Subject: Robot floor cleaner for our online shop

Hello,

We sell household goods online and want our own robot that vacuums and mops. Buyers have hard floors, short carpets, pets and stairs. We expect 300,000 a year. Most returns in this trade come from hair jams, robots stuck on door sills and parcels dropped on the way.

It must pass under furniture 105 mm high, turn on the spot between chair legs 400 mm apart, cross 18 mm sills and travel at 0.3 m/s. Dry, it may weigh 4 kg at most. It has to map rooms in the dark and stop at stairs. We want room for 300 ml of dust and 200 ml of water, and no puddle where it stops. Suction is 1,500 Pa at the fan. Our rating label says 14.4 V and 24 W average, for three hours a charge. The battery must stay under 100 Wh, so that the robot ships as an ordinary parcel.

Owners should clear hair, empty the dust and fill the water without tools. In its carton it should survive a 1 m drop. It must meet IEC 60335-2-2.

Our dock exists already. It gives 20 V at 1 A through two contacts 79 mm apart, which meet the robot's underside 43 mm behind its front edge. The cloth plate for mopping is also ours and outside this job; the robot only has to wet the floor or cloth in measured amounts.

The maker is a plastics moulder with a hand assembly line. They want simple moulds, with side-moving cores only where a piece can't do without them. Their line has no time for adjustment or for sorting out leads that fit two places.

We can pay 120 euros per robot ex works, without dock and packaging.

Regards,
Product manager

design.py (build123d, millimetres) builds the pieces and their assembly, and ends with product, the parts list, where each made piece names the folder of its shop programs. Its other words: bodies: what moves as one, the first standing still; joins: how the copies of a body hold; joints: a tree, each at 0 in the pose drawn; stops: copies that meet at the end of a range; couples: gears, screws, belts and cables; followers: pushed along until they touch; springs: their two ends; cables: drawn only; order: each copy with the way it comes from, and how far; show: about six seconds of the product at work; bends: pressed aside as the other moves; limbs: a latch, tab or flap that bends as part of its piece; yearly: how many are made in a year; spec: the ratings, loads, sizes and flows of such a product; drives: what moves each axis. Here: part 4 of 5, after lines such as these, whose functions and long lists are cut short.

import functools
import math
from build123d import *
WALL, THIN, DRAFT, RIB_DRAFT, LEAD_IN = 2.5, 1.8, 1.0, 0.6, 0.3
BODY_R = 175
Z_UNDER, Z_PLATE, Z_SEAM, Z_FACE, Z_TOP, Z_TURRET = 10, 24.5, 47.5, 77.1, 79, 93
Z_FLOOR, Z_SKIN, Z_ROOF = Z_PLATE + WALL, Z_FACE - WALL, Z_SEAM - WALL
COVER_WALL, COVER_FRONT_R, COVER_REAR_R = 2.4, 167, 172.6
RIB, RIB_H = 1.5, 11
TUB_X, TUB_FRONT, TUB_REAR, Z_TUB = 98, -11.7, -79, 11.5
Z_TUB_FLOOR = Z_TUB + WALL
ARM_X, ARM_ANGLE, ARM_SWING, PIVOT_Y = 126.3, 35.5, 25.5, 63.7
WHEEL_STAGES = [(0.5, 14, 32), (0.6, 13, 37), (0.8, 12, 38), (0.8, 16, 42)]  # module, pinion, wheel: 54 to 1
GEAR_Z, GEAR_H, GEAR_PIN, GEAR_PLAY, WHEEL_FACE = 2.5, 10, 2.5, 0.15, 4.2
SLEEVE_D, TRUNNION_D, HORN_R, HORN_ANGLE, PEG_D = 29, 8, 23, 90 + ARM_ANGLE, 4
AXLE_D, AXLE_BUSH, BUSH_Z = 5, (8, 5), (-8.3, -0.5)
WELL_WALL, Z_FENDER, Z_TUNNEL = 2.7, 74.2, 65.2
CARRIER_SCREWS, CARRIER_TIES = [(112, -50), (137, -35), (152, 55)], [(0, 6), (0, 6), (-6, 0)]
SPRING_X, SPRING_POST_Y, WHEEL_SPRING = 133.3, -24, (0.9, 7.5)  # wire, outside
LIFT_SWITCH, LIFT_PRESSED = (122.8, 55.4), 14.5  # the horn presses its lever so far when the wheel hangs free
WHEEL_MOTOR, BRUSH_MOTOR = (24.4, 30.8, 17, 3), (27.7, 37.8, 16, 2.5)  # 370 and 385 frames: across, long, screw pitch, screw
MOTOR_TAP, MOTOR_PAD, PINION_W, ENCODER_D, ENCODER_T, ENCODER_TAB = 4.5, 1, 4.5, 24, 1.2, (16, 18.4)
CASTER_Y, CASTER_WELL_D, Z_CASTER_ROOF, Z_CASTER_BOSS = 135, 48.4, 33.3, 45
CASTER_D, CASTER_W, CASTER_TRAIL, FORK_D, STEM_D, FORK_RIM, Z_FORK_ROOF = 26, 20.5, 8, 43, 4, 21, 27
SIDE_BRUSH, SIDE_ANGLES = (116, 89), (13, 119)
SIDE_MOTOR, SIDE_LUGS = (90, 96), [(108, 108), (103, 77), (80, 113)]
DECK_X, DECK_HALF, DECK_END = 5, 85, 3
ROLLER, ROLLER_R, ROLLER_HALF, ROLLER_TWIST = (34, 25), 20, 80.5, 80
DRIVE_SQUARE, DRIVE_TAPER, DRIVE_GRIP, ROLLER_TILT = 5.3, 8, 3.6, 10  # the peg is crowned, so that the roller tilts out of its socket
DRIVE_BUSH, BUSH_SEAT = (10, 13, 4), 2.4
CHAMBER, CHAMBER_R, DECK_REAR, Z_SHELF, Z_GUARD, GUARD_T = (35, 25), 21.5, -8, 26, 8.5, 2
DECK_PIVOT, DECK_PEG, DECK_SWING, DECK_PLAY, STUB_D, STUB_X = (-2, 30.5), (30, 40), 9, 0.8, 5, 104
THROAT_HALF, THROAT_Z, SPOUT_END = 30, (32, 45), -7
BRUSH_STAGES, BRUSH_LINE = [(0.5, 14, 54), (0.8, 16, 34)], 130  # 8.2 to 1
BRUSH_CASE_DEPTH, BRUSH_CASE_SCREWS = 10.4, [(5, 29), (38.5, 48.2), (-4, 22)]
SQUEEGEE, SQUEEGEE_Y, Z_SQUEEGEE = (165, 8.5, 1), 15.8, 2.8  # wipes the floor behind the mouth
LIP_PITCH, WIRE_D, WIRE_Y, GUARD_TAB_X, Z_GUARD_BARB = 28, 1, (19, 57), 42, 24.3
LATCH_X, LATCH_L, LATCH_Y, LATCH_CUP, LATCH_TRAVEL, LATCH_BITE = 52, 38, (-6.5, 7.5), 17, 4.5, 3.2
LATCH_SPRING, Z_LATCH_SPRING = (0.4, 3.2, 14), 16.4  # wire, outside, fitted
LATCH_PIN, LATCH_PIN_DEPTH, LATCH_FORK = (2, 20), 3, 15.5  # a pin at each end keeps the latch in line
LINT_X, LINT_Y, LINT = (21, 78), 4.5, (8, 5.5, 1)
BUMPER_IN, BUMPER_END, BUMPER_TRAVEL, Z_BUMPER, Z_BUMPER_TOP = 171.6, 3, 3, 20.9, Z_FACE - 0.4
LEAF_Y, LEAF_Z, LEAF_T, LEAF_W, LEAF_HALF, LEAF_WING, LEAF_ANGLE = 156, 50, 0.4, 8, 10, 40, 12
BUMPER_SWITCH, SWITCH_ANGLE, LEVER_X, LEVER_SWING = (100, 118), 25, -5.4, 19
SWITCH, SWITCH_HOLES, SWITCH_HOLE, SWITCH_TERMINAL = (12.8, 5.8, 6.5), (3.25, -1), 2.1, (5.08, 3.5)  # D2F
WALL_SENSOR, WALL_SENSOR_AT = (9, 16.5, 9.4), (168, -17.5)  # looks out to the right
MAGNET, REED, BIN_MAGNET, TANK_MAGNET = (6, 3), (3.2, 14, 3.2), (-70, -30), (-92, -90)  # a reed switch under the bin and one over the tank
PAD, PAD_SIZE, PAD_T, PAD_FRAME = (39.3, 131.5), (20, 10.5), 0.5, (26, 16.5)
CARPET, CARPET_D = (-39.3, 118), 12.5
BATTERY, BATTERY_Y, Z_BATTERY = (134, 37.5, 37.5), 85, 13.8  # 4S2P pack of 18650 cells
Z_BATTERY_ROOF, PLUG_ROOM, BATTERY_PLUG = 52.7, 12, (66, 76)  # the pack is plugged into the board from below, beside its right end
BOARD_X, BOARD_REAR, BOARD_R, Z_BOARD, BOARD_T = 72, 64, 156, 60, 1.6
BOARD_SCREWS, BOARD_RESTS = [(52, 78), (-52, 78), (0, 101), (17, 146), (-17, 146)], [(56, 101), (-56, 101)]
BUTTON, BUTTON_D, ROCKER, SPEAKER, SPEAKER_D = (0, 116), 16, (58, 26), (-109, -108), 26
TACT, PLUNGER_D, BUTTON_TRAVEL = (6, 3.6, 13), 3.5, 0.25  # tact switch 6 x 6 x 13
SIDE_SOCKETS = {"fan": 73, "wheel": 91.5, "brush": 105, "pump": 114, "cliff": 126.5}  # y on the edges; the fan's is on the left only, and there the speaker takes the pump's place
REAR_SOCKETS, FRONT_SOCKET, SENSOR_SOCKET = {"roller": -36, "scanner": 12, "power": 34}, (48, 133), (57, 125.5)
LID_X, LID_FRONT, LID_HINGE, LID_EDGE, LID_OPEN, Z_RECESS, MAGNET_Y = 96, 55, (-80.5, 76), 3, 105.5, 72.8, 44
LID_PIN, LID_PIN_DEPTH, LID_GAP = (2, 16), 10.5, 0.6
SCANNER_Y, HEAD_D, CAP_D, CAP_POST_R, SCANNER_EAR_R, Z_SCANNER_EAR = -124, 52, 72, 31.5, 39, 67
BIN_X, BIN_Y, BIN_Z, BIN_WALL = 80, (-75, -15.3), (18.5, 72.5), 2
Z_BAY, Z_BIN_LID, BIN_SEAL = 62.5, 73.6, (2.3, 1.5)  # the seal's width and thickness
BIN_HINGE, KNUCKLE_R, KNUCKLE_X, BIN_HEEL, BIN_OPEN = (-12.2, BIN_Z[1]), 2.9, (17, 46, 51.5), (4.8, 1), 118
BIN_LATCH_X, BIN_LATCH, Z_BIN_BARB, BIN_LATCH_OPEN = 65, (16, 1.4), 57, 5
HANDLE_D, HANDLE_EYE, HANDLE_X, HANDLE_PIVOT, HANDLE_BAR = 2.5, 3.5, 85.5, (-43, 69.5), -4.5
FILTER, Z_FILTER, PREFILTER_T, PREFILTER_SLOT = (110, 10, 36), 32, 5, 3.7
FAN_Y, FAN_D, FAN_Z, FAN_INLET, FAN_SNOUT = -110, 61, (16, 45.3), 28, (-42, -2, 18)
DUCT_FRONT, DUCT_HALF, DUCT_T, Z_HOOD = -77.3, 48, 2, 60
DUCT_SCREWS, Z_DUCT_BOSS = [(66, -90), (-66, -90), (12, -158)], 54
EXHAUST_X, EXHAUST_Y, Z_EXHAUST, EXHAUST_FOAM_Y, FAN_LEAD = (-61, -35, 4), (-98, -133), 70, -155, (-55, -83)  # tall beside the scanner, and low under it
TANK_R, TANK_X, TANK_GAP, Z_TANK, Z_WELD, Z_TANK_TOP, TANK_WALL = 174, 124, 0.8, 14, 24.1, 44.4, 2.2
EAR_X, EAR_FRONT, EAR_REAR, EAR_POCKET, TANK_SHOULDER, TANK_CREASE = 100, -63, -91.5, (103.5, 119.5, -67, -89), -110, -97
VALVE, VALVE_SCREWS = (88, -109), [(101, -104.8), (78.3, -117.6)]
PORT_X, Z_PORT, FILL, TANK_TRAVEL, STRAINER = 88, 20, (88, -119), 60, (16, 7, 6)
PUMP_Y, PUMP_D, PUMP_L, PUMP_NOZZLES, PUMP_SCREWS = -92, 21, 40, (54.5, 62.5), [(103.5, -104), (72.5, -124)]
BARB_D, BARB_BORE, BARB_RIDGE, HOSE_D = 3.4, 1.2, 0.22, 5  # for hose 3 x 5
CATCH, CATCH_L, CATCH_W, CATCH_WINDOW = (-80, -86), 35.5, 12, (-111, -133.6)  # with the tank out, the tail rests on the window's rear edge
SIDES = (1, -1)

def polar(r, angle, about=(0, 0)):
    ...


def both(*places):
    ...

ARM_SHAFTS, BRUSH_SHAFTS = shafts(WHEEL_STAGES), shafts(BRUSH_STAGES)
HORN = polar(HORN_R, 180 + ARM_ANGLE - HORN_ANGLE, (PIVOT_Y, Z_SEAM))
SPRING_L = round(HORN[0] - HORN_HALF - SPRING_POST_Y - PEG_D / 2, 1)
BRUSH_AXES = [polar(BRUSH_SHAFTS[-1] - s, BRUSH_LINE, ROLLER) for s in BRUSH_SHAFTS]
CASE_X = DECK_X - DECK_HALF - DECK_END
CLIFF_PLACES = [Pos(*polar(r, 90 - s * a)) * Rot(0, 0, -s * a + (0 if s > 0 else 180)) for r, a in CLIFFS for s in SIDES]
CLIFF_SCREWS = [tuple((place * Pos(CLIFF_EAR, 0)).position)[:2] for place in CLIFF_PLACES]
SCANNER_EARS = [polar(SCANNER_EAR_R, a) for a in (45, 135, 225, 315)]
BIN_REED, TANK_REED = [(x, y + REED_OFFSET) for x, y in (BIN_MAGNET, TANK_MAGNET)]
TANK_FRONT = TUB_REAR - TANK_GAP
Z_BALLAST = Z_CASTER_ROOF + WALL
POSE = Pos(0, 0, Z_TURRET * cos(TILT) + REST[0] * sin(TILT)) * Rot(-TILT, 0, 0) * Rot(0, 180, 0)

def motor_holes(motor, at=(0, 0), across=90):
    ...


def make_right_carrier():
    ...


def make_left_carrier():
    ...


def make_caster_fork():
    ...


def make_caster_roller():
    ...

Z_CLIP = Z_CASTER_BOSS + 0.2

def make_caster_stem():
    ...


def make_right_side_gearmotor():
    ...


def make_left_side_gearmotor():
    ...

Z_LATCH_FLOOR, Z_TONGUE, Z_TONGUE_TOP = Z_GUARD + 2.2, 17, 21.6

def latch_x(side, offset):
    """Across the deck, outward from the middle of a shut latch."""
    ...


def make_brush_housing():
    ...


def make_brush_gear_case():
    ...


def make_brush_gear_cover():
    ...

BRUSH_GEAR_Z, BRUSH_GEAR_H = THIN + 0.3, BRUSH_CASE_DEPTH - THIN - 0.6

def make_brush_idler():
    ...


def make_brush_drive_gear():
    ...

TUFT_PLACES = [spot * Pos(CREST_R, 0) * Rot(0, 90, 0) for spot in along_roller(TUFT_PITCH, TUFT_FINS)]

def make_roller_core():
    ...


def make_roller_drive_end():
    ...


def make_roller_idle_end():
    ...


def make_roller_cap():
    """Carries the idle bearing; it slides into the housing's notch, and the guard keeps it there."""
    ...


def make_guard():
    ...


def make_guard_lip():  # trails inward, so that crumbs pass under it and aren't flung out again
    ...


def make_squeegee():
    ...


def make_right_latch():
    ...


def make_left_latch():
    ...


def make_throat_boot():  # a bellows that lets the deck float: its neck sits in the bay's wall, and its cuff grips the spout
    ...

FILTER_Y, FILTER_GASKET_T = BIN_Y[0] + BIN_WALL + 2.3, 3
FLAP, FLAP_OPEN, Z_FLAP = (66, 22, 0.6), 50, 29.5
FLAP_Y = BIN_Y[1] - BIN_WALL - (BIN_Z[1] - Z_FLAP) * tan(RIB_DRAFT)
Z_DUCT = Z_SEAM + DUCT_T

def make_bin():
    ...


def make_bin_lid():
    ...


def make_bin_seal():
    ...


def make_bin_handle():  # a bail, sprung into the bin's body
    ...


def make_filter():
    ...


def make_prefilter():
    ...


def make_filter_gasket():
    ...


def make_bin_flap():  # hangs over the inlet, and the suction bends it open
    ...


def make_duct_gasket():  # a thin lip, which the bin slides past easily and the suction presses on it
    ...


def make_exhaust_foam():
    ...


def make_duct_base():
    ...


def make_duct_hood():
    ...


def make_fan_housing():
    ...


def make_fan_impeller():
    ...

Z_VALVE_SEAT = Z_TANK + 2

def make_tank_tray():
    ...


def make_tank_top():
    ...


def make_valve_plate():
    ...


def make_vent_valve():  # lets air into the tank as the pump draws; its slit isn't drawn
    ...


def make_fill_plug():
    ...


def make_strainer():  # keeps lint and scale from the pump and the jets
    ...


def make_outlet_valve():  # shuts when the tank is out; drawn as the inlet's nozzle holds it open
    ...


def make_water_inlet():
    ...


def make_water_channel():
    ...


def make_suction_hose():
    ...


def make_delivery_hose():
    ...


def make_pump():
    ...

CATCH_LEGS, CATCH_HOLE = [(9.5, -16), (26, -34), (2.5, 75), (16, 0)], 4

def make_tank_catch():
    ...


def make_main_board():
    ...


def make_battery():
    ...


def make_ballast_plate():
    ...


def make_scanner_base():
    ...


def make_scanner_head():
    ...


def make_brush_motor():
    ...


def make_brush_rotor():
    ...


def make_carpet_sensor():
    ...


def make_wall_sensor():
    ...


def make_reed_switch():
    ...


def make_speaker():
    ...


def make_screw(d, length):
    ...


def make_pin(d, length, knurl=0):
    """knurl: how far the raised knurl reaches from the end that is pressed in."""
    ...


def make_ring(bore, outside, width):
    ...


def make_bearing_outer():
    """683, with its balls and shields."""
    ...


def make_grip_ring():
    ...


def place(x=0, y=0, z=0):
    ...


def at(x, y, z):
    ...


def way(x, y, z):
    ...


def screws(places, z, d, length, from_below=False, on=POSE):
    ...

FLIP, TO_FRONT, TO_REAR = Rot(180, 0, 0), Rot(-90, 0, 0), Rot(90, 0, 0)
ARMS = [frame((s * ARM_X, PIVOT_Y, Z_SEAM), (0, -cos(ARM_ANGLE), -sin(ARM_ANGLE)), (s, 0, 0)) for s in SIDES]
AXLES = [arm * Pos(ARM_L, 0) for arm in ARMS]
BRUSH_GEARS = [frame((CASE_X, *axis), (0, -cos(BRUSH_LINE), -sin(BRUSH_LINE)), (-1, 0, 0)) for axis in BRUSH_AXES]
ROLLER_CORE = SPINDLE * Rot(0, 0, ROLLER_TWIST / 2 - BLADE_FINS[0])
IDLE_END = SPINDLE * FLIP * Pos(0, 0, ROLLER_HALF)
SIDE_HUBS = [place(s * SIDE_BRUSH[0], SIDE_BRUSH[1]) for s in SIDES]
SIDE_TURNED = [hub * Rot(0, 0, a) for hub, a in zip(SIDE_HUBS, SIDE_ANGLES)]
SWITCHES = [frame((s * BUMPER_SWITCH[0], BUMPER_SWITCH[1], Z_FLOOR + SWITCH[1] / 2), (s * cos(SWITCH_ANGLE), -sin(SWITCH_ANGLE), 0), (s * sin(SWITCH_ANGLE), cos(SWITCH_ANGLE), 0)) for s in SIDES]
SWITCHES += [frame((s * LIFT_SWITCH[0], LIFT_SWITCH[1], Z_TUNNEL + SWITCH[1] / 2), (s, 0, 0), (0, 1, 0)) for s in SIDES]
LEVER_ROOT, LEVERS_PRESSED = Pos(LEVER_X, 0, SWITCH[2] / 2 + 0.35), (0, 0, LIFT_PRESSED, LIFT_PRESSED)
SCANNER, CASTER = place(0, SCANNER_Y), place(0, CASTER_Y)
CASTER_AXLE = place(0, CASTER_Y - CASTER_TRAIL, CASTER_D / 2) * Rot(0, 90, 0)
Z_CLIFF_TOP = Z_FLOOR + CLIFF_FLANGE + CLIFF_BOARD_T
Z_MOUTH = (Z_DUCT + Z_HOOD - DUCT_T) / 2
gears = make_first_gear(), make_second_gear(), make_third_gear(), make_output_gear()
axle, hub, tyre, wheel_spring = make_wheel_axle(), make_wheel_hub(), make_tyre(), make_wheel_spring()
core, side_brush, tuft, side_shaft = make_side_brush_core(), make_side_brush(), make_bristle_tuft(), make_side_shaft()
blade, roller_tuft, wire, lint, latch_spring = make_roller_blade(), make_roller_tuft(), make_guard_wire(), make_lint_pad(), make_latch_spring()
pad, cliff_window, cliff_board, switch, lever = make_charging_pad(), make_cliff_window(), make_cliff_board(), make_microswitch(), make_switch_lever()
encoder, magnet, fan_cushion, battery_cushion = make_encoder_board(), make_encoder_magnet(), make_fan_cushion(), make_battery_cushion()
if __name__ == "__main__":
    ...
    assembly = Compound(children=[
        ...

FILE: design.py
        *[arm * Pos(ARM_SHAFTS[1], 0, GEAR_Z) * gears[0] for arm in ARMS],  # First gear
        *[arm * Pos(ARM_SHAFTS[2], 0, GEAR_Z + GEAR_H) * FLIP * gears[1] for arm in ARMS],  # Second gear
        *[arm * Pos(ARM_SHAFTS[3], 0, GEAR_Z) * gears[2] for arm in ARMS],  # Third gear
        *[arm * Pos(s, 0, 0.2) * make_pin(GEAR_PIN, 14, 1.6) for arm in ARMS for s in ARM_SHAFTS[1:4]],  # Gear pin
        *[spot * gears[3] for spot in AXLES],  # Output gear
        *[spot * axle for spot in AXLES],  # Wheel axle
        *[spot * Pos(0, 0, z) * make_ring(AXLE_D, *AXLE_BUSH) for spot in AXLES for z in BUSH_Z],  # Axle bush
        *[spot * hub for spot in AXLES],  # Wheel hub
        *[spot * tyre for spot in AXLES],  # Tyre
        POSE * make_right_carrier(),  # Right carrier-1
        POSE * make_left_carrier(),  # Left carrier-1
        *screws(both(*CARRIER_SCREWS), Z_SEAM + 2.5, 2.9, 9.5),  # Carrier screw
        *[place(s * SPRING_X, SPRING_POST_Y + PEG_D / 2, HORN[1]) * TO_FRONT * wheel_spring for s in SIDES],  # Wheel spring
        CASTER * make_caster_fork(),  # Caster fork-1
        CASTER_AXLE * make_caster_roller(),  # Caster roller-1
        CASTER_AXLE * Pos(0, 0, -14) * make_pin(GEAR_PIN, 28, 3),  # Caster axle-1
        CASTER * make_caster_stem(),  # Caster stem-1
        CASTER * Pos(0, 0, Z_CASTER_ROOF - 0.8) * make_ring(4.3, 9, 0.8),  # Caster washer-1
        CASTER * Pos(0, 0, Z_CLIP) * make_grip_ring(),  # Caster clip-1
        SIDE_HUBS[0] * make_right_side_gearmotor(),  # Right side gearmotor-1
        SIDE_HUBS[1] * make_left_side_gearmotor(),  # Left side gearmotor-1
        SIDE_TURNED[0] * side_shaft,  # Right side shaft-1
        SIDE_TURNED[1] * side_shaft,  # Left side shaft-1
        *screws(both(*SIDE_LUGS), Z_PLATE - 2, 2.2, 6.5, True),  # Side drive screw
        SIDE_TURNED[0] * core,  # Right brush core-1
        SIDE_TURNED[1] * core,  # Left brush core-1
        *[spot * side_brush for spot in SIDE_TURNED],  # Side brush
        *[spot * Rot(0, 0, 120 * k) * tuft for spot in SIDE_TURNED for k in range(3)],  # Bristle tuft

        POSE * make_brush_housing(),  # Brush housing-1
        POSE * make_brush_gear_case(),  # Brush gear case-1
        POSE * make_brush_gear_cover(),  # Brush gear cover-1
        *[place(CASE_X - BRUSH_CASE_DEPTH - THIN, *spot) * Rot(0, -90, 0) * make_screw(2.2, 19) for spot in BRUSH_CASE_SCREWS],  # Deck screw
        BRUSH_GEARS[0] * Pos(0, 0, -MOTOR_PAD) * make_brush_motor(),  # Brush motor-1
        BRUSH_GEARS[0] * make_brush_rotor(),  # Brush rotor-1
        BRUSH_GEARS[1] * Pos(0, 0, BRUSH_GEAR_Z) * make_brush_idler(),  # Brush idler-1
        BRUSH_GEARS[1] * Pos(0, 0, 0.1) * make_pin(GEAR_PIN, 12, 1.6),  # Idler pin-1
        BRUSH_GEARS[2] * make_brush_drive_gear(),  # Brush drive gear-1
        BRUSH_GEARS[2] * Pos(0, 0, -BUSH_SEAT) * make_ring(*DRIVE_BUSH),  # Drive bush-1
        ROLLER_CORE * make_roller_core(),  # Roller core-1
        *[ROLLER_CORE * Rot(0, 0, a) * blade for a in (0, 180)],  # Roller blade
        *[ROLLER_CORE * spot * roller_tuft for spot in TUFT_PLACES],  # Roller tuft
        BRUSH_GEARS[2] * Pos(0, 0, ROLLER_HALF - DECK_HALF - DECK_END) * make_roller_drive_end(),  # Roller drive end-1
        IDLE_END * make_roller_idle_end(),  # Roller idle end-1
        IDLE_END * Pos(0, 0, -4.6) * make_pin(3, 12, 7),  # Roller pin-1
        IDLE_END * Pos(0, 0, 4.4) * make_ring(3, 4.3, 3),  # Idle bearing inner-1
        IDLE_END * Pos(0, 0, 4.4) * make_bearing_outer(),  # Idle bearing outer-1
        POSE * make_roller_cap(),  # Roller cap-1
        POSE * make_guard(),  # Guard-1
        POSE * make_guard_lip(),  # Guard lip-1
        place(DECK_X, SQUEEGEE_Y + SQUEEGEE[2], Z_SQUEEGEE) * TO_REAR * make_squeegee(),  # Squeegee-1
        *[place(DECK_X + s * LIP_PITCH) * wire for s in SIDES],  # Guard wire
        *[place(DECK_X + s * x, LINT_Y, Z_GUARD + 0.6 - LINT[2]) * lint for x in LINT_X for s in SIDES],  # Lint pad
        place(latch_x(1, 0)) * make_right_latch(),  # Right latch-1
        place(latch_x(-1, 0)) * make_left_latch(),  # Left latch-1
        *[place(latch_x(s, -LATCH_CUP / 2), 0, Z_LATCH_SPRING) * Rot(0, -s * 90, 0) * latch_spring for s in SIDES],  # Latch spring
        *[place(latch_x(s, end * (LATCH_CUP / 2 - LATCH_PIN_DEPTH)), 0, Z_LATCH_SPRING) * Rot(0, end * s * 90, 0) * make_pin(*LATCH_PIN, 2.5) for end in (-1, 1) for s in SIDES],  # Latch pin
        POSE * make_throat_boot(),  # Throat boot-1
        POSE * make_bin(),  # Bin-1
        POSE * make_bin_lid(),  # Bin lid-1
        place(0, 0, Z_BIN_LID - BIN_SEAL[1]) * make_bin_seal(),  # Bin seal-1
        *[place(s * (KNUCKLE_X[2] - LID_PIN[1]), *BIN_HINGE) * Rot(0, s * 90, 0) * make_pin(*LID_PIN, 6) for s in SIDES],  # Bin pin
        POSE * make_bin_handle(),  # Bin handle-1
        *[spot * make_ring(0, *MAGNET) for spot in (place(*BIN_MAGNET, BIN_Z[0]), place(*TANK_MAGNET, Z_TANK_TOP - MAGNET[1]))],  # Sensor magnet
        *[spot * make_reed_switch() for spot in (place(*BIN_REED, Z_TUB_FLOOR), place(*TANK_REED, Z_SEAM))],  # Reed switch
        place(0, FILTER_Y, Z_FILTER) * make_filter(),  # Filter-1
        place(0, FILTER_Y + FILTER[1], Z_FILTER + FILTER[2] / 2) * TO_FRONT * make_prefilter(),  # Prefilter-1
        place(0, FILTER_Y, Z_FILTER + FILTER[2] / 2) * TO_REAR * make_filter_gasket(),  # Filter gasket-1
        place(DECK_X, FLAP_Y, Z_FLAP) * Rot(90 - RIB_DRAFT, 0, 0) * make_bin_flap(),  # Bin flap-1
        POSE * make_duct_base(),  # Duct base-1
        POSE * make_duct_hood(),  # Duct hood-1
        place(0, DUCT_FRONT, Z_MOUTH) * TO_FRONT * make_duct_gasket(),  # Duct gasket-1
        place(0, EXHAUST_FOAM_Y, Z_DUCT) * TO_REAR * Pos(0, 0, -3) * make_exhaust_foam(),  # Exhaust foam-1
        *screws(DUCT_SCREWS, Z_DUCT_BOSS + 2, 2.9, 9.5),  # Duct screw
        place(0, FAN_Y) * make_fan_housing(),  # Fan housing-1
        place(0, FAN_Y) * make_fan_impeller(),  # Fan impeller-1
        *[place(0, FAN_Y, z) * fan_cushion for z in (Z_TUB_FLOOR, Z_SEAM - 3)],  # Fan cushion
        POSE * make_tank_tray(),  # Tank tray-1
        POSE * make_tank_top(),  # Tank top-1
        POSE * make_valve_plate(),  # Valve plate-1
        place(*VALVE, Z_VALVE_SEAT - 0.4) * make_vent_valve(),  # Vent valve-1
        *screws(VALVE_SCREWS, Z_TANK + 0.9, 2.2, 6.5, True),  # Valve screw
        place(*FILL, Z_TANK_TOP - 2) * make_fill_plug(),  # Fill plug-1
        place(PORT_X, TANK_FRONT, Z_PORT) * TO_REAR * make_outlet_valve(),  # Outlet valve-1
        place(PORT_X, TANK_FRONT - TANK_WALL - 1.1, Z_PORT + 0.2) * TO_REAR * make_strainer(),  # Strainer-1
        place(PORT_X, TUB_REAR + WALL + 0.05, Z_PORT) * TO_FRONT * make_water_inlet(),  # Water inlet-1
        POSE * make_water_channel(),  # Water channel-1
        place(PORT_X) * make_suction_hose(),  # Suction hose-1
        place(PORT_X) * make_delivery_hose(),  # Delivery hose-1
        POSE * make_pump(),  # Pump-1
        *screws(PUMP_SCREWS, Z_DUCT_BOSS + 2, 2.9, 9.5),  # Pump screw
        place(CATCH[0], CATCH[1] + CATCH_HOLE, Z_DUCT_BOSS + LEAF_T / 2) * Rot(0, 0, -90) * make_tank_catch(),  # Tank catch-1
        *screws([CATCH], Z_DUCT_BOSS + LEAF_T, 2.9, 6.5),  # Catch screw
        *[place(x, y, Z_UNDER) * pad for x, y in both(PAD)],  # Charging pad
        *[POSE * spot * cliff_window for spot in CLIFF_PLACES],  # Cliff window
        *[POSE * spot * Pos(0, 0, Z_CLIFF_TOP) * FLIP * cliff_board for spot in CLIFF_PLACES],  # Cliff board
        *screws(CLIFF_SCREWS, Z_CLIFF_TOP, 2.2, 9.5),  # Cliff screw
        place(*CARPET, Z_FLOOR) * make_carpet_sensor(),  # Carpet sensor-1
        place(*WALL_SENSOR_AT, Z_FLOOR + RIB_H) * make_wall_sensor(),  # Wall sensor-1
        place(*SPEAKER, Z_SEAM) * make_speaker(),  # Speaker-1
        place(-PLUG_ROOM / 2, BATTERY_Y, Z_BATTERY) * make_battery(),  # Battery-1
        *[place(-PLUG_ROOM / 2, BATTERY_Y, z) * battery_cushion for z in (Z_BATTERY_ROOF - 2, Z_UNDER + COVER_WALL)],  # Battery cushion
        place(0, 0, Z_BALLAST) * make_ballast_plate(),  # Ballast plate-1
        place(0, 0, Z_BOARD) * make_main_board(),  # Main board-1
        *screws(BOARD_SCREWS, Z_BOARD + BOARD_T, 2.2, 6.5),  # Board screw
        SCANNER * make_scanner_base(),  # Scanner base-1
        SCANNER * make_scanner_head(),  # Scanner head-1
        *screws(SCANNER_EARS, Z_SCANNER_EAR + 2, 2.2, 6.5, on=SCANNER),  # Scanner screw
    ])


# ---------------------------------------------------------------- product
def made(material, finish, *names, **more):
    return {name: {"folder": name.lower().replace(" ", "_"), "material": material, "finish": finish, **more} for name in names}


def bought(what, *names, **more):
    return {name: {"bought": what, **more} for name in names}


def copies(name, *numbers):
    return [f"{name}-{n}" for n in numbers]


def all_of(name, count):
    return copies(name, *range(1, count + 1))


def tapped(motor):
    return [{"male": False, "d": motor[3], "pitch": {2.5: 0.45, 3: 0.5}[motor[3]], "from": [x, y, 0], "to": [x, y, -MOTOR_TAP]} for x, y in motor_holes(motor)]


def hinge(name, on, moves, point, axis, **more):
    return {"name": name, "type": "hinge", "on": on, "moves": moves, "at": at(*point), "axis": way(*axis), **more}


def lever_hinge(name, spot, pressed):
    pivot = spot * LEVER_ROOT
    return {"name": name, "type": "hinge", "on": "frame", "moves": name, "at": [round(v, 3) for v in pivot.position], "axis": [round(v, 5) for v in pivot.y_axis.direction], "range": [-pressed, LEVER_SWING - pressed]}


def slide(name, on, moves, point, axis, travel, **more):
    return {"name": name, "type": "slide", "on": on, "moves": moves, "at": at(*point), "axis": way(*axis), "range": [0, travel], **more}


def put(what, direction=None, travel=0, **more):
    step = {"put": [what] if isinstance(what, str) else what, **more}
    return {**step, "from": way(*direction), "travel": travel} if direction else step


def group(name, steps, direction, travel, **more):
    return [{"group": name, "steps": steps}, put("@" + name, direction, travel, **more)]


def lead(d, colours, *points, side=1, ends_on="frame"):
    """Wires side by side in rows of three, one of each colour, through points (x, y, z) or (x, y, z, direction); the last point lies on the body that they serve."""
    spots = [Vector(side * p[0], p[1], p[2]) for p in points]
    cores, across = {colour: [] for colour in colours.split()}, Vector(0.6, 0.8, 0)
    for k, point in enumerate(points):
        heading = (Vector(side * point[3][0], *point[3][1:]) if len(point) > 3 else spots[min(k + 1, len(spots) - 1)] - spots[max(k - 1, 0)]).normalized()
        across = (across - heading * across.dot(heading)).normalized()
        for n, through in enumerate(cores.values()):
            aside = across * (n % 3 - (min(len(cores), 3) - 1) / 2) + heading.cross(across) * (n // 3 - (len(cores) - 1) // 3 / 2)
            through.append([ends_on if k == len(points) - 1 else "frame", at(*(spots[k] + aside * d)), way(*heading)])
    return [{"d": d, "finish": f"{colour} plastic", "through": through} for colour, through in cores.items()]


UP, DOWN, AHEAD, BACK, RIGHT, LEFT = (0, 0, 1), (0, 0, -1), (0, 1, 0), (0, -1, 0), (1, 0, 0), (-1, 0, 0)
HANDS = [(1, "right", 1), (2, "left", -1)]  # copy number, name, side
BLACK, SATIN, GREY, SMOKE, YELLOW, WHITE = "#2b2b2d plastic", "#1c1c1e plastic", "#8d8d8f plastic", "#77738a plastic", "#e8b838 plastic", "#ecebe6 plastic"
WHEEL_GEARS = ["Motor pinion", "First gear", "Second gear", "Third gear", "Output gear"]
WHEEL_SHAFTS = ["rotor", "first gear", "second gear", "third gear", "wheel"]
LEVERS = [f"{hand} {sensed} switch" for sensed in ("bumper", "lift") for _, hand, _ in HANDS]
Z_PLUG, BIN_TRAVEL = Z_BOARD + BOARD_T + 2.4, BIN_Z[1] - BIN_Z[0] + 8
REED_RUN = [(*SENSOR_SOCKET, Z_PLUG, UP), (66, 124, 68), (100, 114, 66), (130, 95, 67), (149, 65, 69), (156.5, 30, 66), (157, -20, 60), (140, -54, 58), (118, -61, 56)]


def side_socket(name, depth=5):
    return BOARD_X - depth, SIDE_SOCKETS[name], Z_PLUG, RIGHT


def rear_socket(name, depth=5):
    return REAR_SOCKETS[name], BOARD_REAR + depth, Z_PLUG, BACK


def module_steps(n, hand, side):
    out, inward = (side, 0, 0), (-side, 0, 0)
    return [
        put(f"{hand.title()} gear arm-1"),
        put(f"Axle bush-{2 * n - 1}", inward, 8), put(f"Axle bush-{2 * n}", out, 16), put(copies("Gear pin", 3 * n - 2, 3 * n - 1, 3 * n), out, 16),
        *group(f"{hand} motor", [put([f"Wheel motor-{n}", f"Wheel rotor-{n}"]), put(f"Encoder board-{n}", inward, 8), put(f"Encoder magnet-{n}", inward, 5)], inward, 18),
        put(copies("Motor screw", 2 * n - 1, 2 * n), out, 18), put(f"Motor pinion-{n}", out, 14),
        put([f"First gear-{n}", f"Third gear-{n}"], out, 14), put(f"Second gear-{n}", out, 14),
        *group(f"{hand} output", [put(f"Output gear-{n}"), put(f"Wheel axle-{n}", out, 32)], out, 34),
        *group(f"{hand} wheel", [put(f"Wheel hub-{n}"), put(f"Tyre-{n}", in_place="poured")], inward, 22),
        put(f"Arm cover-{n}", out, 5), put(copies("Arm screw", *range(4 * n - 3, 4 * n + 1)), out, 12),
    ]


DECK_STEPS = [
    put("Guard-1"), put("Guard lip-1", BACK, 8), put("Squeegee-1", DOWN, 5), put(all_of("Guard wire", 2), DOWN, 6), put(all_of("Lint pad", 4), DOWN, 3),
    put(["Right latch-1", "Left latch-1"], BACK, 18), put(all_of("Latch spring", 2), UP, 8), put(copies("Latch pin", 1, 4), LEFT, 21), put(copies("Latch pin", 2, 3), RIGHT, 21),
    {"group": "housing", "steps": [
        put("Brush housing-1"),
        *group("brush gearbox", [
            put("Brush gear case-1"), put("Drive bush-1", LEFT, 15), put("Idler pin-1", LEFT, 14), put(["Brush motor-1", "Brush rotor-1"], RIGHT, 10),
            put(all_of("Brush motor screw", 2), LEFT, 15), put("Brush pinion-1", LEFT, 10), put("Brush idler-1", LEFT, 12), put("Brush drive gear-1", LEFT, 15),
            put("Brush gear cover-1", LEFT, 5)], LEFT, 45),
        put(all_of("Deck screw", 3), LEFT, 21), put("Throat boot-1", BACK, 20),
        {"group": "roller", "steps": [
            put("Roller core-1"), put(all_of("Roller blade", 2), in_place="poured"),
            *[{"put": copies("Roller tuft", k + 1, k + 2), "from": [round(v, 5) for v in (ROLLER_CORE * TUFT_PLACES[k]).z_axis.direction], "travel": 6} for k in range(0, len(TUFT_PLACES), 2)],
            put("Roller drive end-1", LEFT, 8), put("Roller idle end-1", RIGHT, 8), put("Roller pin-1", RIGHT, 14),
            put(["Idle bearing inner-1", "Idle bearing outer-1"], RIGHT, 5), put("Roller cap-1", RIGHT, 7)]},
        put("@roller", turn={"at": at(CASE_X + BUSH_SEAT - DRIVE_GRIP / 2, *ROLLER), "axis": way(*AHEAD), "angle": ROLLER_TILT}, path=[way(4.9, 0, 0), way(0, 0, -42)])]},
    put("@housing", path=[way(0, 1.2, 0), way(0, 0, 30)], aside={part: way(-s * LATCH_TRAVEL, 0, 0) for n, hand, s in HANDS for part in (f"{hand.title()} latch-1", *copies("Latch pin", n, n + 2))}),
]

WHEEL_MOTOR_NAME, BRUSH_MOTOR_NAME = "brushed DC motor 370, 12 V 4 W, 6000 rpm, shaft out of both ends", "brushed DC motor 385, 14.4 V 12 W, 10000 rpm"
SIDE_DRIVE = "geared DC motor for a side brush, 12 V 1.5 W, 50:1, 150 rpm, {} hand"
FAN, LIDAR, MICROSWITCH = "brushless motor with blower wheel, 14.4 V 22 W, 15000 rpm, 1500 Pa, with driver and speed output", "laser distance scanner 5 V 2 W, 300 rpm, with belt motor", "lever microswitch D2F, 30 V 0.1 A"

product = {
    "name": "Robot vacuum mop",
    "yearly": 300000,
    "pieces": {
        **made("ABS", BLACK, "Chassis", "Bottom cover", "Bumper strip", "Brush housing", "Brush gear case", "Guard", "Duct base", "Duct hood", "Water channel", "Water inlet"),
        **made("ABS", SATIN, "Top shell", "Face plate", "Lid", "Turret cap", "Bumper", "Wheel hub"),
        **made("PC-ABS", SATIN, "Right gear arm", "Left gear arm", "Arm cover", "Right carrier", "Left carrier"),
        **made("PC", "#120d10 plastic", "Bumper window"),
        **made("PC", "#55565c plastic", "Cliff window"),
        **made("PC", SMOKE, "Tank tray", "Tank top"),
        **made("SAN", "clear", "Bin"),
        **made("ABS", GREY, "Button", "Bin lid", "Right latch", "Left latch", "Valve plate"),
        **made("ABS", YELLOW, "Roller core", "Roller drive end", "Roller idle end"),
        **made("acetal (POM)", WHITE, "First gear", "Third gear", "Brush idler", "Caster roller"),
        **made("acetal (POM)", BLACK, "Brush gear cover"),
        **made("PA6", WHITE, "Second gear", "Output gear", "Brush drive gear"),
        **made("PA6", SATIN, "Caster fork", "Roller cap"),
        "Right brush core": {"folder": "side_brush_core", "material": "PP", "finish": "#5e2a33 plastic"},
        "Left brush core": {"folder": "side_brush_core", "material": "PP", "finish": "#27352a plastic"},
        **made("TPE", "#303032 plastic", "Side brush"),
        **made("TPE", "#232323 rubber", "Roller blade"),
        **made("TPE", "#8a8a86 rubber", "Tyre"),
        **made("rubber NBR", "#232323 rubber", "Guard lip", "Squeegee", "Bin flap", "Duct gasket"),
        **made("silicone", "#4a4a4c rubber", "Throat boot", "Fill plug"),
        **made("foam", "#3a3a3a foam", "Prefilter", "Filter gasket", "Bin seal", "Exhaust foam", "Strainer", "Fan cushion", "Battery cushion"),
        **made("felt", "#55565a felt", "Lint pad"),
        **made("PET", WHITE, "Rating label", "Maker label"),
        **made("brass C360", "brass", "Motor pinion", "Brush pinion"),
        **made("brass C260", "nickel", "Charging pad", set=True),
        **made("cold-heading steel C10C", "nickel", "Wheel axle", "Caster stem"),
        **made("stainless steel 304", "stainless steel", "Guard wire", "Latch spring"),
        **made("stainless steel 304", "stainless steel", "Bin handle", flexible=True),
        **made("spring steel", "steel", "Wheel spring"),
        **made("stainless spring steel 301", "stainless steel", "Bumper leaf", "Tank catch", flexible=True),
        **made("mild steel S235", "zinc steel", "Ballast plate"),
        **made("FR4", "green", "Main board", "Cliff board", "Encoder board"),
        **bought("TAPPING 2.9x9.5", "Cover screw", finish="blackened steel"),
        **bought("TAPPING 2.9x9.5", "Shell screw", "Turret screw", "Carrier screw", "Duct screw", "Pump screw"),
        **bought("TAPPING 2.9x6.5", "Leaf screw", "Catch screw"),
        **bought("TAPPING 2.2x6.5", "Board screw"),
        **bought("TAPPING 2.2x6.5", "Strip screw", "Valve screw", "Side drive screw", "Scanner screw", finish="blackened steel"),
        **bought("TAPPING 2.2x9.5", "Arm screw", "Cliff screw", finish="blackened steel"),
        **bought("TAPPING 2x12", "Switch screw"),
        **bought("TAPPING 2x10", "Lift switch screw"),
        **bought("TAPPING 2.2x19", "Deck screw"),
        **bought("ISO7045 M3x6", "Motor screw"),  # with a locking patch
        **bought("ISO7045 M2.5x6", "Brush motor screw"),  # with a locking patch
        **bought("hardened and ground steel pin 2 x 16, one end knurled", "Lid pin", "Bin pin", material="steel", finish="steel", grams=0.4),
        **bought("hardened and ground steel pin 2 x 20, one end knurled", "Latch pin", material="steel", finish="steel", grams=0.5),
        **bought("hardened and ground steel pin 2.5 x 14, one end knurled", "Gear pin", material="steel", finish="steel", grams=0.5),
        **bought("hardened and ground steel pin 2.5 x 12, one end knurled", "Idler pin", material="steel", finish="steel", grams=0.5),
        **bought("stainless steel pin 2.5 x 28, one end knurled", "Caster axle", material="stainless steel", finish="stainless steel", grams=1.1),
        **bought("hardened and ground steel pin 3 m6 x 12, one end knurled", "Roller pin", material="steel", finish="steel", grams=0.7),
        **bought("ISO7089 M4", "Caster washer"),
        **bought("round wire grip ring 3.7 x 0.4", "Caster clip", material="spring steel", finish="steel", grams=0.01, flexible=True),
        **bought("MAGNET 6x3", "Lid magnet", "Sensor magnet"),
        **bought("BEARING 683", "Idle bearing inner", "Idle bearing outer"),
        **bought("tact switch 6 x 6 x 13, 12 V 50 mA, with return spring", "Start switch", "Start plunger", material="PA6", finish=SATIN),
        **bought("SWITCH rocker", "Power switch"),
        **bought("sintered bronze bush 5 x 8 x 5", "Axle bush", material="phosphor bronze", finish="bronze", grams=1.1),
        **bought("sintered bronze bush 10 x 13 x 4", "Drive bush", material="phosphor bronze", finish="bronze", grams=1.5),
        **bought(WHEEL_MOTOR_NAME, "Wheel motor", material="steel", finish="zinc steel", grams=53, threads=tapped(WHEEL_MOTOR)),
        **bought(WHEEL_MOTOR_NAME, "Wheel rotor", material="steel", finish="steel"),
        **bought(BRUSH_MOTOR_NAME, "Brush motor", material="steel", finish="zinc steel", grams=78, threads=tapped(BRUSH_MOTOR)),
        **bought(BRUSH_MOTOR_NAME, "Brush rotor", material="steel", finish="steel"),
        **bought("plastic-bonded ferrite encoder disc 11 x 2.4, 14 poles", "Encoder magnet", material="ferrite", finish="#2a2a2a plastic", grams=0.9),
        **bought(SIDE_DRIVE.format("right"), "Right side gearmotor", material="ABS", finish="#9a9c9e plastic", grams=66),
        **bought(SIDE_DRIVE.format("left"), "Left side gearmotor", material="ABS", finish="#9a9c9e plastic", grams=66),
        **bought(SIDE_DRIVE.format("right"), "Right side shaft", material="acetal (POM)", finish=WHITE, grams=3),
        **bought(SIDE_DRIVE.format("left"), "Left side shaft", material="acetal (POM)", finish=WHITE, grams=3),
        **bought("bundle of nylon bristles 0.15 x 45", "Bristle tuft", material="PA6", finish="#4a4744 plastic", grams=0.2, flexible=True),
        **bought("tuft of nylon bristles 0.15 x 24, folded over a wire staple", "Roller tuft", material="PA6", finish="#111111 plastic", grams=0.04),
        **bought("pleated filter E11, 110 x 36 x 10", "Filter", material="paper", finish=WHITE, grams=17),
        **bought(FAN, "Fan housing", material="PBT-GF30", finish=SATIN, grams=118),
        **bought(FAN, "Fan impeller", material="PBT-GF30", finish=GREY, grams=22),
        **bought(LIDAR, "Scanner base", material="ABS", finish=SATIN, grams=125),
        **bought(LIDAR, "Scanner head", material="ABS", finish=SATIN, grams=55),
        **bought(MICROSWITCH, "Microswitch", material="PBT-GF30", finish=SATIN, grams=0.6),
        **bought(MICROSWITCH, "Switch lever", material="stainless spring steel 301", finish="stainless steel", grams=0.07),
        **bought("silicone cross-slit valve in a grommet, for a 5 mm hole", "Outlet valve", material="silicone", finish="#4a4a4c rubber", grams=0.1),
        **bought("silicone slit check valve, disc 10 x 2, opens at 1 kPa", "Vent valve", material="silicone", finish="#4a4a4c rubber", grams=0.2),
        **bought("diaphragm water pump 5 V 1 W, 60 ml/min", "Pump", material="acetal (POM)", finish=WHITE, grams=38),
        **bought("silicone hose 3 x 5", "Suction hose", "Delivery hose", material="silicone", finish="#d9d9d2 rubber", grams=1.3, tube=HOSE_D),
        **bought("ultrasonic floor sensor 3.3 V, 300 kHz, with driver", "Carpet sensor", material="ABS", finish="#0c0c0c plastic", grams=3),
        **bought("infrared distance sensor 3.3 V, 10 to 100 mm, with modulated lamp and analogue output", "Wall sensor", material="ABS", finish="#0c0c0c plastic", grams=2),
        **bought("reed switch 14 x 3.2 x 3.2, 30 V 0.5 A, with lead", "Reed switch", material="ABS", finish=SATIN, grams=0.4),
        **bought("speaker 26 mm, 8 ohm 1 W", "Speaker", material="steel", finish="blackened steel", grams=9),
        **bought("lithium-ion battery pack 4S2P 14.4 V 5200 mAh, with protection board, fuse, thermistor and plug", "Battery", material="PVC", finish="#2f6db5 plastic", grams=400),
    },
    "bodies": {
        "frame": ["Chassis-1"],
        **{f"{hand} arm": [f"{hand.title()} gear arm-1", f"Arm cover-{n}", f"Wheel motor-{n}", f"Encoder board-{n}", *copies("Arm screw", *range(4 * n - 3, 4 * n + 1)), *copies("Motor screw", 2 * n - 1, 2 * n), *copies("Gear pin", 3 * n - 2, 3 * n - 1, 3 * n), *copies("Axle bush", 2 * n - 1, 2 * n)] for n, hand, _ in HANDS},
        **{f"{hand} rotor": [f"Wheel rotor-{n}", f"Motor pinion-{n}", f"Encoder magnet-{n}"] for n, hand, _ in HANDS},
        **{f"{hand} {shaft}": [f"{gear}-{n}"] for n, hand, _ in HANDS for shaft, gear in zip(WHEEL_SHAFTS[1:4], WHEEL_GEARS[1:4])},
        **{f"{hand} wheel": [f"Wheel axle-{n}", f"Output gear-{n}", f"Wheel hub-{n}", f"Tyre-{n}"] for n, hand, _ in HANDS},
        **{f"{hand} side brush": [f"{hand.title()} side shaft-1", f"{hand.title()} brush core-1", f"Side brush-{n}", *copies("Bristle tuft", 3 * n - 2, 3 * n - 1, 3 * n)] for n, hand, _ in HANDS},
        **{f"{hand} latch": [f"{hand.title()} latch-1", *copies("Latch pin", n, n + 2)] for n, hand, _ in HANDS},
        **{lever: [f"Switch lever-{n}"] for n, lever in enumerate(LEVERS, 1)},
        "caster": ["Caster fork-1", "Caster axle-1", "Caster stem-1", "Caster washer-1", "Caster clip-1"],
        "caster roller": ["Caster roller-1"],
        "deck": ["Brush housing-1", "Brush gear case-1", "Brush gear cover-1", *all_of("Deck screw", 3), "Brush motor-1", *all_of("Brush motor screw", 2), "Idler pin-1", "Drive bush-1", "Idle bearing outer-1", "Roller cap-1", "Guard-1", "Guard lip-1", "Squeegee-1", *all_of("Guard wire", 2), *all_of("Lint pad", 4), *all_of("Latch spring", 2)],
        "roller": ["Roller core-1", *all_of("Roller blade", 2), *all_of("Roller tuft", len(TUFT_PLACES)), "Roller drive end-1", "Roller idle end-1", "Roller pin-1", "Idle bearing inner-1", "Brush drive gear-1"],
        "brush idler": ["Brush idler-1"],
        "brush rotor": ["Brush rotor-1", "Brush pinion-1"],
        "bumper": ["Bumper-1", "Bumper window-1", "Bumper strip-1", *all_of("Strip screw", 8)],
        "lid": ["Lid-1", *all_of("Lid pin", 2), "Lid magnet-1"],
        "bin": ["Bin-1", "Filter-1", "Filter gasket-1", "Prefilter-1", "Sensor magnet-1"],
        "bin lid": ["Bin lid-1", "Bin seal-1", *all_of("Bin pin", 2)],
        "bin handle": ["Bin handle-1"],
        "flap": ["Bin flap-1"],
        "tank": ["Tank tray-1", "Tank top-1", "Valve plate-1", "Vent valve-1", *all_of("Valve screw", 2), "Fill plug-1", "Outlet valve-1", "Strainer-1", "Sensor magnet-2"],
        "button": ["Button-1", "Start plunger-1"],
        "scanner head": ["Scanner head-1"],
        "impeller": ["Fan impeller-1"],
    },
    "joins": [
        *[[a, b, "glue"] for a, b in [
            ("Face plate-1", "Top shell-1"), ("Exhaust foam-1", "Duct hood-1"), ("Rating label-1", "Chassis-1"), ("Maker label-1", "Chassis-1"), ("Lid magnet-1", "Lid-1"), ("Lid magnet-2", "Top shell-1"), ("Bumper window-1", "Bumper-1"), ("Speaker-1", "Chassis-1"), ("Carpet sensor-1", "Chassis-1"),
            ("Roller drive end-1", "Roller core-1"), ("Roller idle end-1", "Roller core-1"), ("Guard lip-1", "Guard-1"), ("Duct gasket-1", "Duct hood-1"), ("Filter gasket-1", "Filter-1"), ("Prefilter-1", "Filter-1"), ("Bin flap-1", "Bin-1"),
            ("Fan cushion-1", "Chassis-1"), ("Fan cushion-2", "Duct base-1"), ("Battery cushion-1", "Chassis-1"), ("Battery cushion-2", "Bottom cover-1"),
            ("Bin seal-1", "Bin lid-1"), ("Sensor magnet-1", "Bin-1"), ("Sensor magnet-2", "Tank top-1"), ("Strainer-1", "Tank tray-1"), ("Water inlet-1", "Chassis-1"),
            ("Reed switch-1", "Chassis-1"), ("Reed switch-2", "Chassis-1"), ("Wall sensor-1", "Chassis-1"), ("Ballast plate-1", "Chassis-1"),
            *[(part, "Guard-1") for part in ["Squeegee-1", *all_of("Lint pad", 4), *all_of("Guard wire", 2)]]]],
        *[[a, b, "weld"] for a, b in [("Tank top-1", "Tank tray-1"), ("Duct hood-1", "Duct base-1"), ("Water channel-1", "Chassis-1")]],  # ultrasonic; the energy directors aren't drawn
        *[[a, b, "press"] for a, b in [
            ("Lid pin-1", "Lid-1"), ("Lid pin-2", "Lid-1"), ("Bin pin-1", "Bin lid-1"), ("Bin pin-2", "Bin lid-1"), ("Button-1", "Start plunger-1"),
            ("Power switch-1", "Top shell-1"),  # it snaps in by its own clips
            ("Caster axle-1", "Caster fork-1"), ("Caster stem-1", "Caster fork-1"), ("Brush pinion-1", "Brush rotor-1"), ("Idler pin-1", "Brush gear case-1"), ("Drive bush-1", "Brush gear case-1"),
            ("Roller pin-1", "Roller idle end-1"), ("Idle bearing inner-1", "Roller pin-1"), ("Idle bearing outer-1", "Roller cap-1"),
            ("Fill plug-1", "Tank top-1"), ("Outlet valve-1", "Tank tray-1"),
            ("Suction hose-1", "Water inlet-1"), ("Suction hose-1", "Pump-1"), ("Delivery hose-1", "Pump-1"), ("Delivery hose-1", "Water channel-1")]],
        *[[a, b, "press"] for n, hand, _ in HANDS for a, b in [
            (f"Motor pinion-{n}", f"Wheel rotor-{n}"), (f"Encoder magnet-{n}", f"Wheel rotor-{n}"), (f"Output gear-{n}", f"Wheel axle-{n}"), (f"Wheel hub-{n}", f"Wheel axle-{n}"),
            *[(pin, f"{hand.title()} latch-1") for pin in copies("Latch pin", n, n + 2)],
            *[(part, f"{hand.title()} gear arm-1") for part in copies("Gear pin", 3 * n - 2, 3 * n - 1, 3 * n) + copies("Axle bush", 2 * n - 1, 2 * n)]]],
        *[[f"Encoder board-{n}", f"Wheel motor-{n}", "solder"] for n, _, _ in HANDS],  # on the motor's two tabs, which aren't drawn
        *[[f"{hand.title()} brush core-1", f"{hand.title()} side shaft-1", "snap"] for _, hand, _ in HANDS],
        *[[f"Tyre-{n}", f"Wheel hub-{n}", "overmould"] for n, _, _ in HANDS],
        *[[blade, "Roller core-1", "overmould"] for blade in all_of("Roller blade", 2)],
        *[[tuft, "Roller core-1", "press"] for tuft in all_of("Roller tuft", len(TUFT_PLACES))],  # its staple bites into the hole's wall
        *[[f"Side brush-{n}", part, "overmould"] for n, hand, _ in HANDS for part in [f"{hand.title()} brush core-1", *copies("Bristle tuft", 3 * n - 2, 3 * n - 1, 3 * n)]],
        *[[pad, "Chassis-1", "stake"] for pad in all_of("Charging pad", 2)],  # two tabs folded over
        ["Start switch-1", "Main board-1", "solder"],
    ],

    "joints": [
        *[joint for _, hand, s in HANDS for joint in [
            hinge(f"{hand} arm", "frame", f"{hand} arm", (s * (ARM_X + 8), PIVOT_Y, Z_SEAM), LEFT, range=[0, ARM_SWING]),
            *[hinge(f"{hand} {shaft}", f"{hand} arm", f"{hand} {shaft}", (s * (ARM_X + 2), *polar(along, 180 + ARM_ANGLE, (PIVOT_Y, Z_SEAM))), LEFT) for shaft, along in zip(WHEEL_SHAFTS, ARM_SHAFTS)],
            hinge(f"{hand} side brush", "frame", f"{hand} side brush", (s * SIDE_BRUSH[0], SIDE_BRUSH[1], Z_UNDER + 5), (0, 0, s), after={f"{hand} arm": ARM_SWING})]],  # a brush clears its wheel only when that is pressed in
        hinge("caster swivel", "frame", "caster", (0, CASTER_Y, Z_CASTER_BOSS - 5), UP),
        hinge("caster roller", "caster", "caster roller", (0, CASTER_Y - CASTER_TRAIL, CASTER_D / 2), LEFT),
        hinge("deck float", "frame", "deck", (0, *DECK_PIVOT), LEFT, range=[0, DECK_SWING], holds_by="load"),  # it floats on the floor by its own weight
        *[hinge(name, "deck", name, (CASE_X - 3, *axis), LEFT) for name, axis in zip(("brush rotor", "brush idler", "roller"), BRUSH_AXES)],  # the roller sweeps rearward: the ends of its V lead, and gather the dirt to the throat
        *[slide(f"{hand} latch", "deck", f"{hand} latch", (latch_x(s, 0), 0, Z_LATCH_FLOOR), (-s, 0, 0), LATCH_TRAVEL) for _, hand, s in HANDS],
        slide("bumper", "frame", "bumper", (0, BODY_R - 5, Z_PLATE), BACK, BUMPER_TRAVEL),  # a hit on one side also shifts it across, and its V seats then draw it back
        *[lever_hinge(*lever) for lever in zip(LEVERS, SWITCHES, LEVERS_PRESSED)],
        hinge("lid", "frame", "lid", (0, *LID_HINGE), RIGHT, range=[0, LID_OPEN], lifted=True, holds_by=all_of("Lid magnet", 2)),
        slide("bin", "frame", "bin", (0, sum(BIN_Y) / 2, sum(BIN_Z) / 2), UP, BIN_TRAVEL, comes_out=True, lifted=True, after={"lid": LID_OPEN}, holds_by=["Duct gasket-1", "Bin-1"]),
        hinge("bin lid", "bin", "bin lid", (0, *BIN_HINGE), LEFT, range=[0, BIN_OPEN], lifted=True, after={"lid": LID_OPEN, "bin": BIN_TRAVEL, "right bin latch": BIN_LATCH_OPEN, "left bin latch": BIN_LATCH_OPEN}),
        hinge("bin handle", "bin", "bin handle", (0, *HANDLE_PIVOT), RIGHT, range=[0, 90], slack=True, after={"lid": LID_OPEN}),
        hinge("bin flap", "bin", "flap", (DECK_X, FLAP_Y - FLAP[2] / 2, THROAT_Z[1] + 2), LEFT, range=[0, FLAP_OPEN], flexes="Bin flap-1", holds_by="load"),
        slide("tank", "frame", "tank", (0, TANK_SHOULDER, Z_WELD), BACK, TANK_TRAVEL, comes_out=True, holds_by=["Tank catch-1", "Tank top-1"]),
        slide("button", "frame", "button", (*BUTTON, Z_BOARD + BOARD_T + 2), DOWN, BUTTON_TRAVEL),
        hinge("scanner", "frame", "scanner head", (0, SCANNER_Y, Z_SCANNER_EAR), UP),
        hinge("fan", "frame", "impeller", (0, FAN_Y, FAN_Z[0] + 8), DOWN),
    ],
    "limbs": [{"name": f"{hand} bin latch", "of": "Bin lid-1", "box": [[s * BIN_LATCH_X - BIN_LATCH[0], BIN_Y[0] - 5, Z_BIN_BARB - 6], [s * BIN_LATCH_X + BIN_LATCH[0], BIN_Y[0] - 0.05, BIN_Z[1]]], "at": at(s * BIN_LATCH_X, BIN_Y[0] - 1, BIN_Z[1]), "axis": way(*LEFT), "range": [0, BIN_LATCH_OPEN]} for _, hand, s in HANDS],
    "stops": [
        *[{"joint": f"{hand} arm", "at": end, "between": [f"{hand.title()} gear arm-1", f"{hand.title()} carrier-1"]} for _, hand, _ in HANDS for end in (0, ARM_SWING)],
        *[{"joint": f"{hand} latch", "at": end, "between": [f"{hand.title()} latch-1", "Guard-1"]} for _, hand, _ in HANDS for end in (0, LATCH_TRAVEL)],
        {"joint": "deck float", "at": 0, "between": ["Brush housing-1", "Right carrier-1"]},
        {"joint": "deck float", "at": DECK_SWING, "between": ["Brush housing-1", "Chassis-1"]},
        *[{"joint": "bumper", "at": end, "between": ["Bumper-1", "Chassis-1"]} for end in (0, BUMPER_TRAVEL)],
        {"joint": "bumper", "at": BUMPER_TRAVEL, "between": ["Bumper-1", "Top shell-1"]},
        {"joint": "lid", "at": 0, "between": ["Lid-1", "Top shell-1"]},
        {"joint": "lid", "at": LID_OPEN, "between": ["Lid-1", "Turret cap-1"]},
        {"joint": "bin lid", "at": BIN_OPEN, "between": ["Bin lid-1", "Bin-1"]},
    ],
    "couples": [
        *[{"follows": f"{hand} {WHEEL_SHAFTS[k]}", "drive": f"{hand} {WHEEL_SHAFTS[k + 1]}", "ratio": -WHEEL_STAGES[k][2] / WHEEL_STAGES[k][1], "between": [f"{WHEEL_GEARS[k]}-{n}", f"{WHEEL_GEARS[k + 1]}-{n}"]} for n, hand, _ in HANDS for k in (3, 2, 1, 0)],
        {"follows": "brush idler", "drive": "roller", "ratio": -BRUSH_STAGES[1][2] / BRUSH_STAGES[1][1], "between": ["Brush idler-1", "Brush drive gear-1"]},
        {"follows": "brush rotor", "drive": "brush idler", "ratio": -BRUSH_STAGES[0][2] / BRUSH_STAGES[0][1], "between": ["Brush pinion-1", "Brush idler-1"]},
    ],
    "drives": [
        *[{"joint": f"{hand} wheel", "by": [f"Wheel motor-{n}", f"Wheel rotor-{n}"], "rated": 0.15, "peak": 0.6, "speed": 540} for n, hand, _ in HANDS],
        *[{"joint": f"{hand} side brush", "by": [f"{hand.title()} side gearmotor-1", f"{hand.title()} side shaft-1"], "rated": 0.03, "peak": 0.12, "speed": 900} for _, hand, _ in HANDS],
        {"joint": "roller", "by": ["Brush motor-1", "Brush rotor-1"], "rated": 0.06, "peak": 0.25, "speed": 7200},
        {"joint": "scanner", "by": ["Scanner base-1", "Scanner head-1"], "rated": 0.004, "peak": 0.01, "speed": 1800},
        {"joint": "fan", "by": ["Fan housing-1", "Fan impeller-1"], "rated": 0.01, "peak": 0.02, "speed": 90000},
    ],
    "springs": [
        *[{"copy": f"Wheel spring-{n}", "from": ["frame", at(s * SPRING_X, SPRING_POST_Y + PEG_D / 2, HORN[1])], "to": [f"{hand} arm", at(s * SPRING_X, SPRING_POST_Y + PEG_D / 2 + SPRING_L, HORN[1])]} for n, hand, s in HANDS],
        *[{"copy": f"Latch spring-{n}", "from": ["deck", at(latch_x(s, -LATCH_CUP / 2 - LATCH_SPRING[2]), 0, Z_LATCH_SPRING)], "to": [f"{hand} latch", at(latch_x(s, -LATCH_CUP / 2), 0, Z_LATCH_SPRING)]} for n, hand, s in HANDS],
    ],
    "followers": [{"joint": lever, "between": [f"Switch lever-{n}", pusher], "toward": -1} for n, (lever, pusher) in enumerate(zip(LEVERS, ["Bumper-1", "Bumper-1", "Right gear arm-1", "Left gear arm-1"]), 1)],
    "bends": [["Bumper leaf-1", "Bumper-1"], ["Tank catch-1", "Tank top-1"], ["Throat boot-1", "Brush housing-1"], ["Duct gasket-1", "Bin-1"]],
    # Rails, all on the main board:
    #   VBAT 14.4 V, 5 A fuse, from the pack through the power switch, which cuts every drive
    #   the dock's 20 V reaches a stand-alone charger through the two pads: 1 A to 16.8 V, with the pack's thermistor; it also wakes a flat pack
    #   5 V, 2 A from a step-down converter, which shuts off under 12 V; 3.3 V, 0.8 A from a regulator
    # Loads, each on its own lead from a keyed socket:
    #   wheel motors, 1.2 A peak: an H-bridge each on VBAT, chopped to 12 V; their Hall encoders (3.3 V) and the lift switches come back on the same socket
    #   roller motor, 3 A peak, and side brush motors, 0.5 A peak behind a resettable fuse: low-side switches on VBAT, each with a shunt that shows a jam; pump, 0.2 A: low-side switch on 5 V
    #   fan, 1.6 A on VBAT: its own driver, with a speed input and output; scanner, 0.4 A on 5 V: serial data to the Linux module, which maps
    #   cliff sensors, whose lamps the controller pulses, and bumper switch: one harness a side, 3.3 V; carpet and wall sensors, 3.3 V; reed switches of bin and tank; speaker: amplifier on 5 V
    # Only sockets with the same pin-out take the same plug: pack VH 3, power switch VH 2, dock EH 2, roller XH 2, fan XH 4, wheels PH 8, cliff harnesses PH 7,
    #   scanner PH 5, reed switches PH 4, wall and carpet sensors PH 3, side brushes PH 2, pump ZE 2, speaker PicoBlade 2
    # The plugs and their crimps aren't drawn, and a side's rear cliff lead runs on from the middle sensor's plug
    "cables": [
        *lead(1.8, "red white black", (*BATTERY_PLUG, Z_BOARD, DOWN), (BATTERY_PLUG[0] + 1, BATTERY_PLUG[1] - 2, 34, DOWN), (69, 79, 23), (69, 89, 23), (69, 94, 34), (68.5, 89, 44), ((BATTERY[0] - PLUG_ROOM) / 2, BATTERY_Y, 38)),  # its loop lets the pack out of the bay, from where its plug is reached
        *lead(1.8, "red orange", rear_socket("power", 13), (34, 57, 63), (22, 47, 58), (-6, 47, 56), (-18, 33, 56), (-4, 20, 56), (22, 12, 56), (46, 4, 56), (64, 8, 55), (68, 20, 55), (ROCKER[0] + 3.5, ROCKER[1], 55, LEFT)),  # its loop lets the top shell be stood beside the robot
        *lead(1.5, "red black", rear_socket("roller", 8), (-34, 56, 63), (-30, 44, 62), (-29, 24, 58), (CASE_X + MOTOR_PAD + BRUSH_MOTOR[1], BRUSH_AXES[0][0], BRUSH_AXES[0][1] + 6, LEFT), ends_on="deck"),
        *lead(1, "red white black yellow green", rear_socket("scanner"), (13, 56, 64), (26, 44, 65), (36, 20, 64), (50, 6, 64), (78, 5, 64), (94, -10, 66), (94.5, -40, 67), (94, -70, 68), (78, -88, 67), (50, -100, 64), (HEAD_D / 2 + 3, SCANNER_Y + 13, 64)),
        *lead(1.1, "orange black", side_socket("pump", 6), (100, 111, 67), (128, 93, 68), (149, 66, 69), (158, 30, 68), (158, -20, 64), (142, -66, 62), (122, -106, 60), (PORT_X + PUMP_D / 2 - 0.5, PUMP_Y - PUMP_L + 4, 59, LEFT)),
        *lead(1, "white black", side_socket("pump"), (100, 111, 67), (128, 93, 68), (149, 66, 69), (158, 30, 68), (158, -20, 64), (144, -66, 60), (-SPEAKER[0] + 9, SPEAKER[1] + 9.5, 52), side=-1),
        *lead(1.1, "red blue black yellow", side_socket("fan", 8), (92, 78, 67), (120, 86, 69), (142, 82, 70), (151, 40, 70), (153, -20, 68), (128, -62, 67), (116, -88, 67), (88, -94, 66), (64, -88, 63), (-FAN_LEAD[0], FAN_LEAD[1], 54, DOWN), (-FAN_LEAD[0], FAN_LEAD[1], 46, DOWN), (46, -84.5, 38), (32, -88, 36), (24, -91.5, 36), side=-1),
        *lead(1.4, "black", (*FRONT_SOCKET, Z_PLUG, UP), (54, 139, 71), (62, 148, 60, DOWN), (52, 138, 44), (PAD[0] + 7, PAD[1] + 1, Z_FLOOR, DOWN), (PAD[0] + 7, PAD[1] + 1, Z_UNDER + THIN + PAD_T, DOWN)),
        *lead(1.4, "red", (FRONT_SOCKET[0] - 1.5, FRONT_SOCKET[1], Z_PLUG, UP), (52, 140, 71), (60, 150, 60, DOWN), (44, 138, 52), (0, 138, 52), (-38, 137, 44), (-PAD[0] - 7, PAD[1] + 1, Z_FLOOR, DOWN), (-PAD[0] - 7, PAD[1] + 1, Z_UNDER + THIN + PAD_T, DOWN)),
        *lead(1, "red white black", (*FRONT_SOCKET, Z_PLUG, UP), (54, 139, 71), (62, 148, 60, DOWN), (54, 139, 40), (45, 127, 31.5), (-CARPET[0], CARPET[1], Z_FLOOR + 2.4), side=-1),
        *lead(1, "red blue black", (*SENSOR_SOCKET, Z_PLUG, UP), (66, 124, 68), (100, 114, 66), (130, 95, 67), (149, 65, 69), (156.5, 30, 66), (158, -4, 54), (157, -14, 45), (WALL_SENSOR_AT[0] - WALL_SENSOR[0] / 2, WALL_SENSOR_AT[1], 43, RIGHT)),
        *lead(1, "blue black", *REED_RUN, (100, -58, 54), (89, -52, 40), (87, -50, 22), (78, -48, 16.5), (-BIN_REED[0], BIN_REED[1] - REED[1] / 2, Z_TUB_FLOOR + REED[2] / 2, AHEAD), side=-1),
        *lead(1, "green black", *REED_RUN, (100, -65, 54), (-TANK_REED[0], TANK_REED[1] + REED[1] / 2, Z_SEAM + REED[2] / 2, BACK), side=-1),
        *[wire for _, hand, s in HANDS for wire in [
            *lead(1, "orange white blue red yellow black", side_socket("wheel"), (80, 86, 64), (81, 75, 59), (ARM_X - WHEEL_MOTOR[1] - ENCODER_T, *polar(11, ARM_ANGLE, (PIVOT_Y, Z_SEAM)), RIGHT), side=s, ends_on=f"{hand} arm"),
            *lead(1, "white black", side_socket("wheel"), (90, 86, 67), (106, 68, 67), (110, 53, 68), (LIFT_SWITCH[0] - SWITCH_TERMINAL[0], LIFT_SWITCH[1] - SWITCH[2] / 2 - 2, Z_TUNNEL + SWITCH[1] / 2, RIGHT), side=s),
            *lead(1.1, "red black", side_socket("brush"), (83, 104.5, 63), (SIDE_MOTOR[0], SIDE_MOTOR[1] + 7, Z_PLATE + WHEEL_MOTOR[1], DOWN), side=s),
            *lead(1, "red yellow black blue", side_socket("cliff"), (79, 124, 59), (74, 126, 46), (58, 142, 41), (50, 150, Z_CLIFF_TOP, DOWN), side=s),
            *lead(1, "green black", side_socket("cliff"), (86, 121, 56), (95, 114, 42), (*polar(SWITCH[2] / 2 + 2, 270 - SWITCH_ANGLE, BUMPER_SWITCH), Z_FLOOR + SWITCH[1] / 2, DOWN), side=s),
            *lead(1, "red yellow black white blue", side_socket("cliff"), (100, 118, 63), (130, 94, 64), (149, 63, 68), (155, 46, 54), (153.5, 38, Z_CLIFF_TOP, DOWN), side=s),
            *lead(1, "red white black blue", (155.5, 28, Z_CLIFF_TOP, UP), (157, 10, 43), (158, -40, 43), (148, -63, Z_CLIFF_TOP, DOWN), side=s)]],
    ],
    "order": [
        put("Chassis-1"), put("Water channel-1", UP, 66), put("Water inlet-1", path=[way(0, 0, 12), way(0, 6, 0), way(0, 0, 50)]), put(all_of("Reed switch", 2), UP, 52), put("Wall sensor-1", UP, 12),
        put(all_of("Charging pad", 2), DOWN, 9), put("Carpet sensor-1", UP, 14),
        put(all_of("Cliff window", 6), UP, 14), put(all_of("Cliff board", 6), UP, 10), put(all_of("Cliff screw", 6), UP, 12),
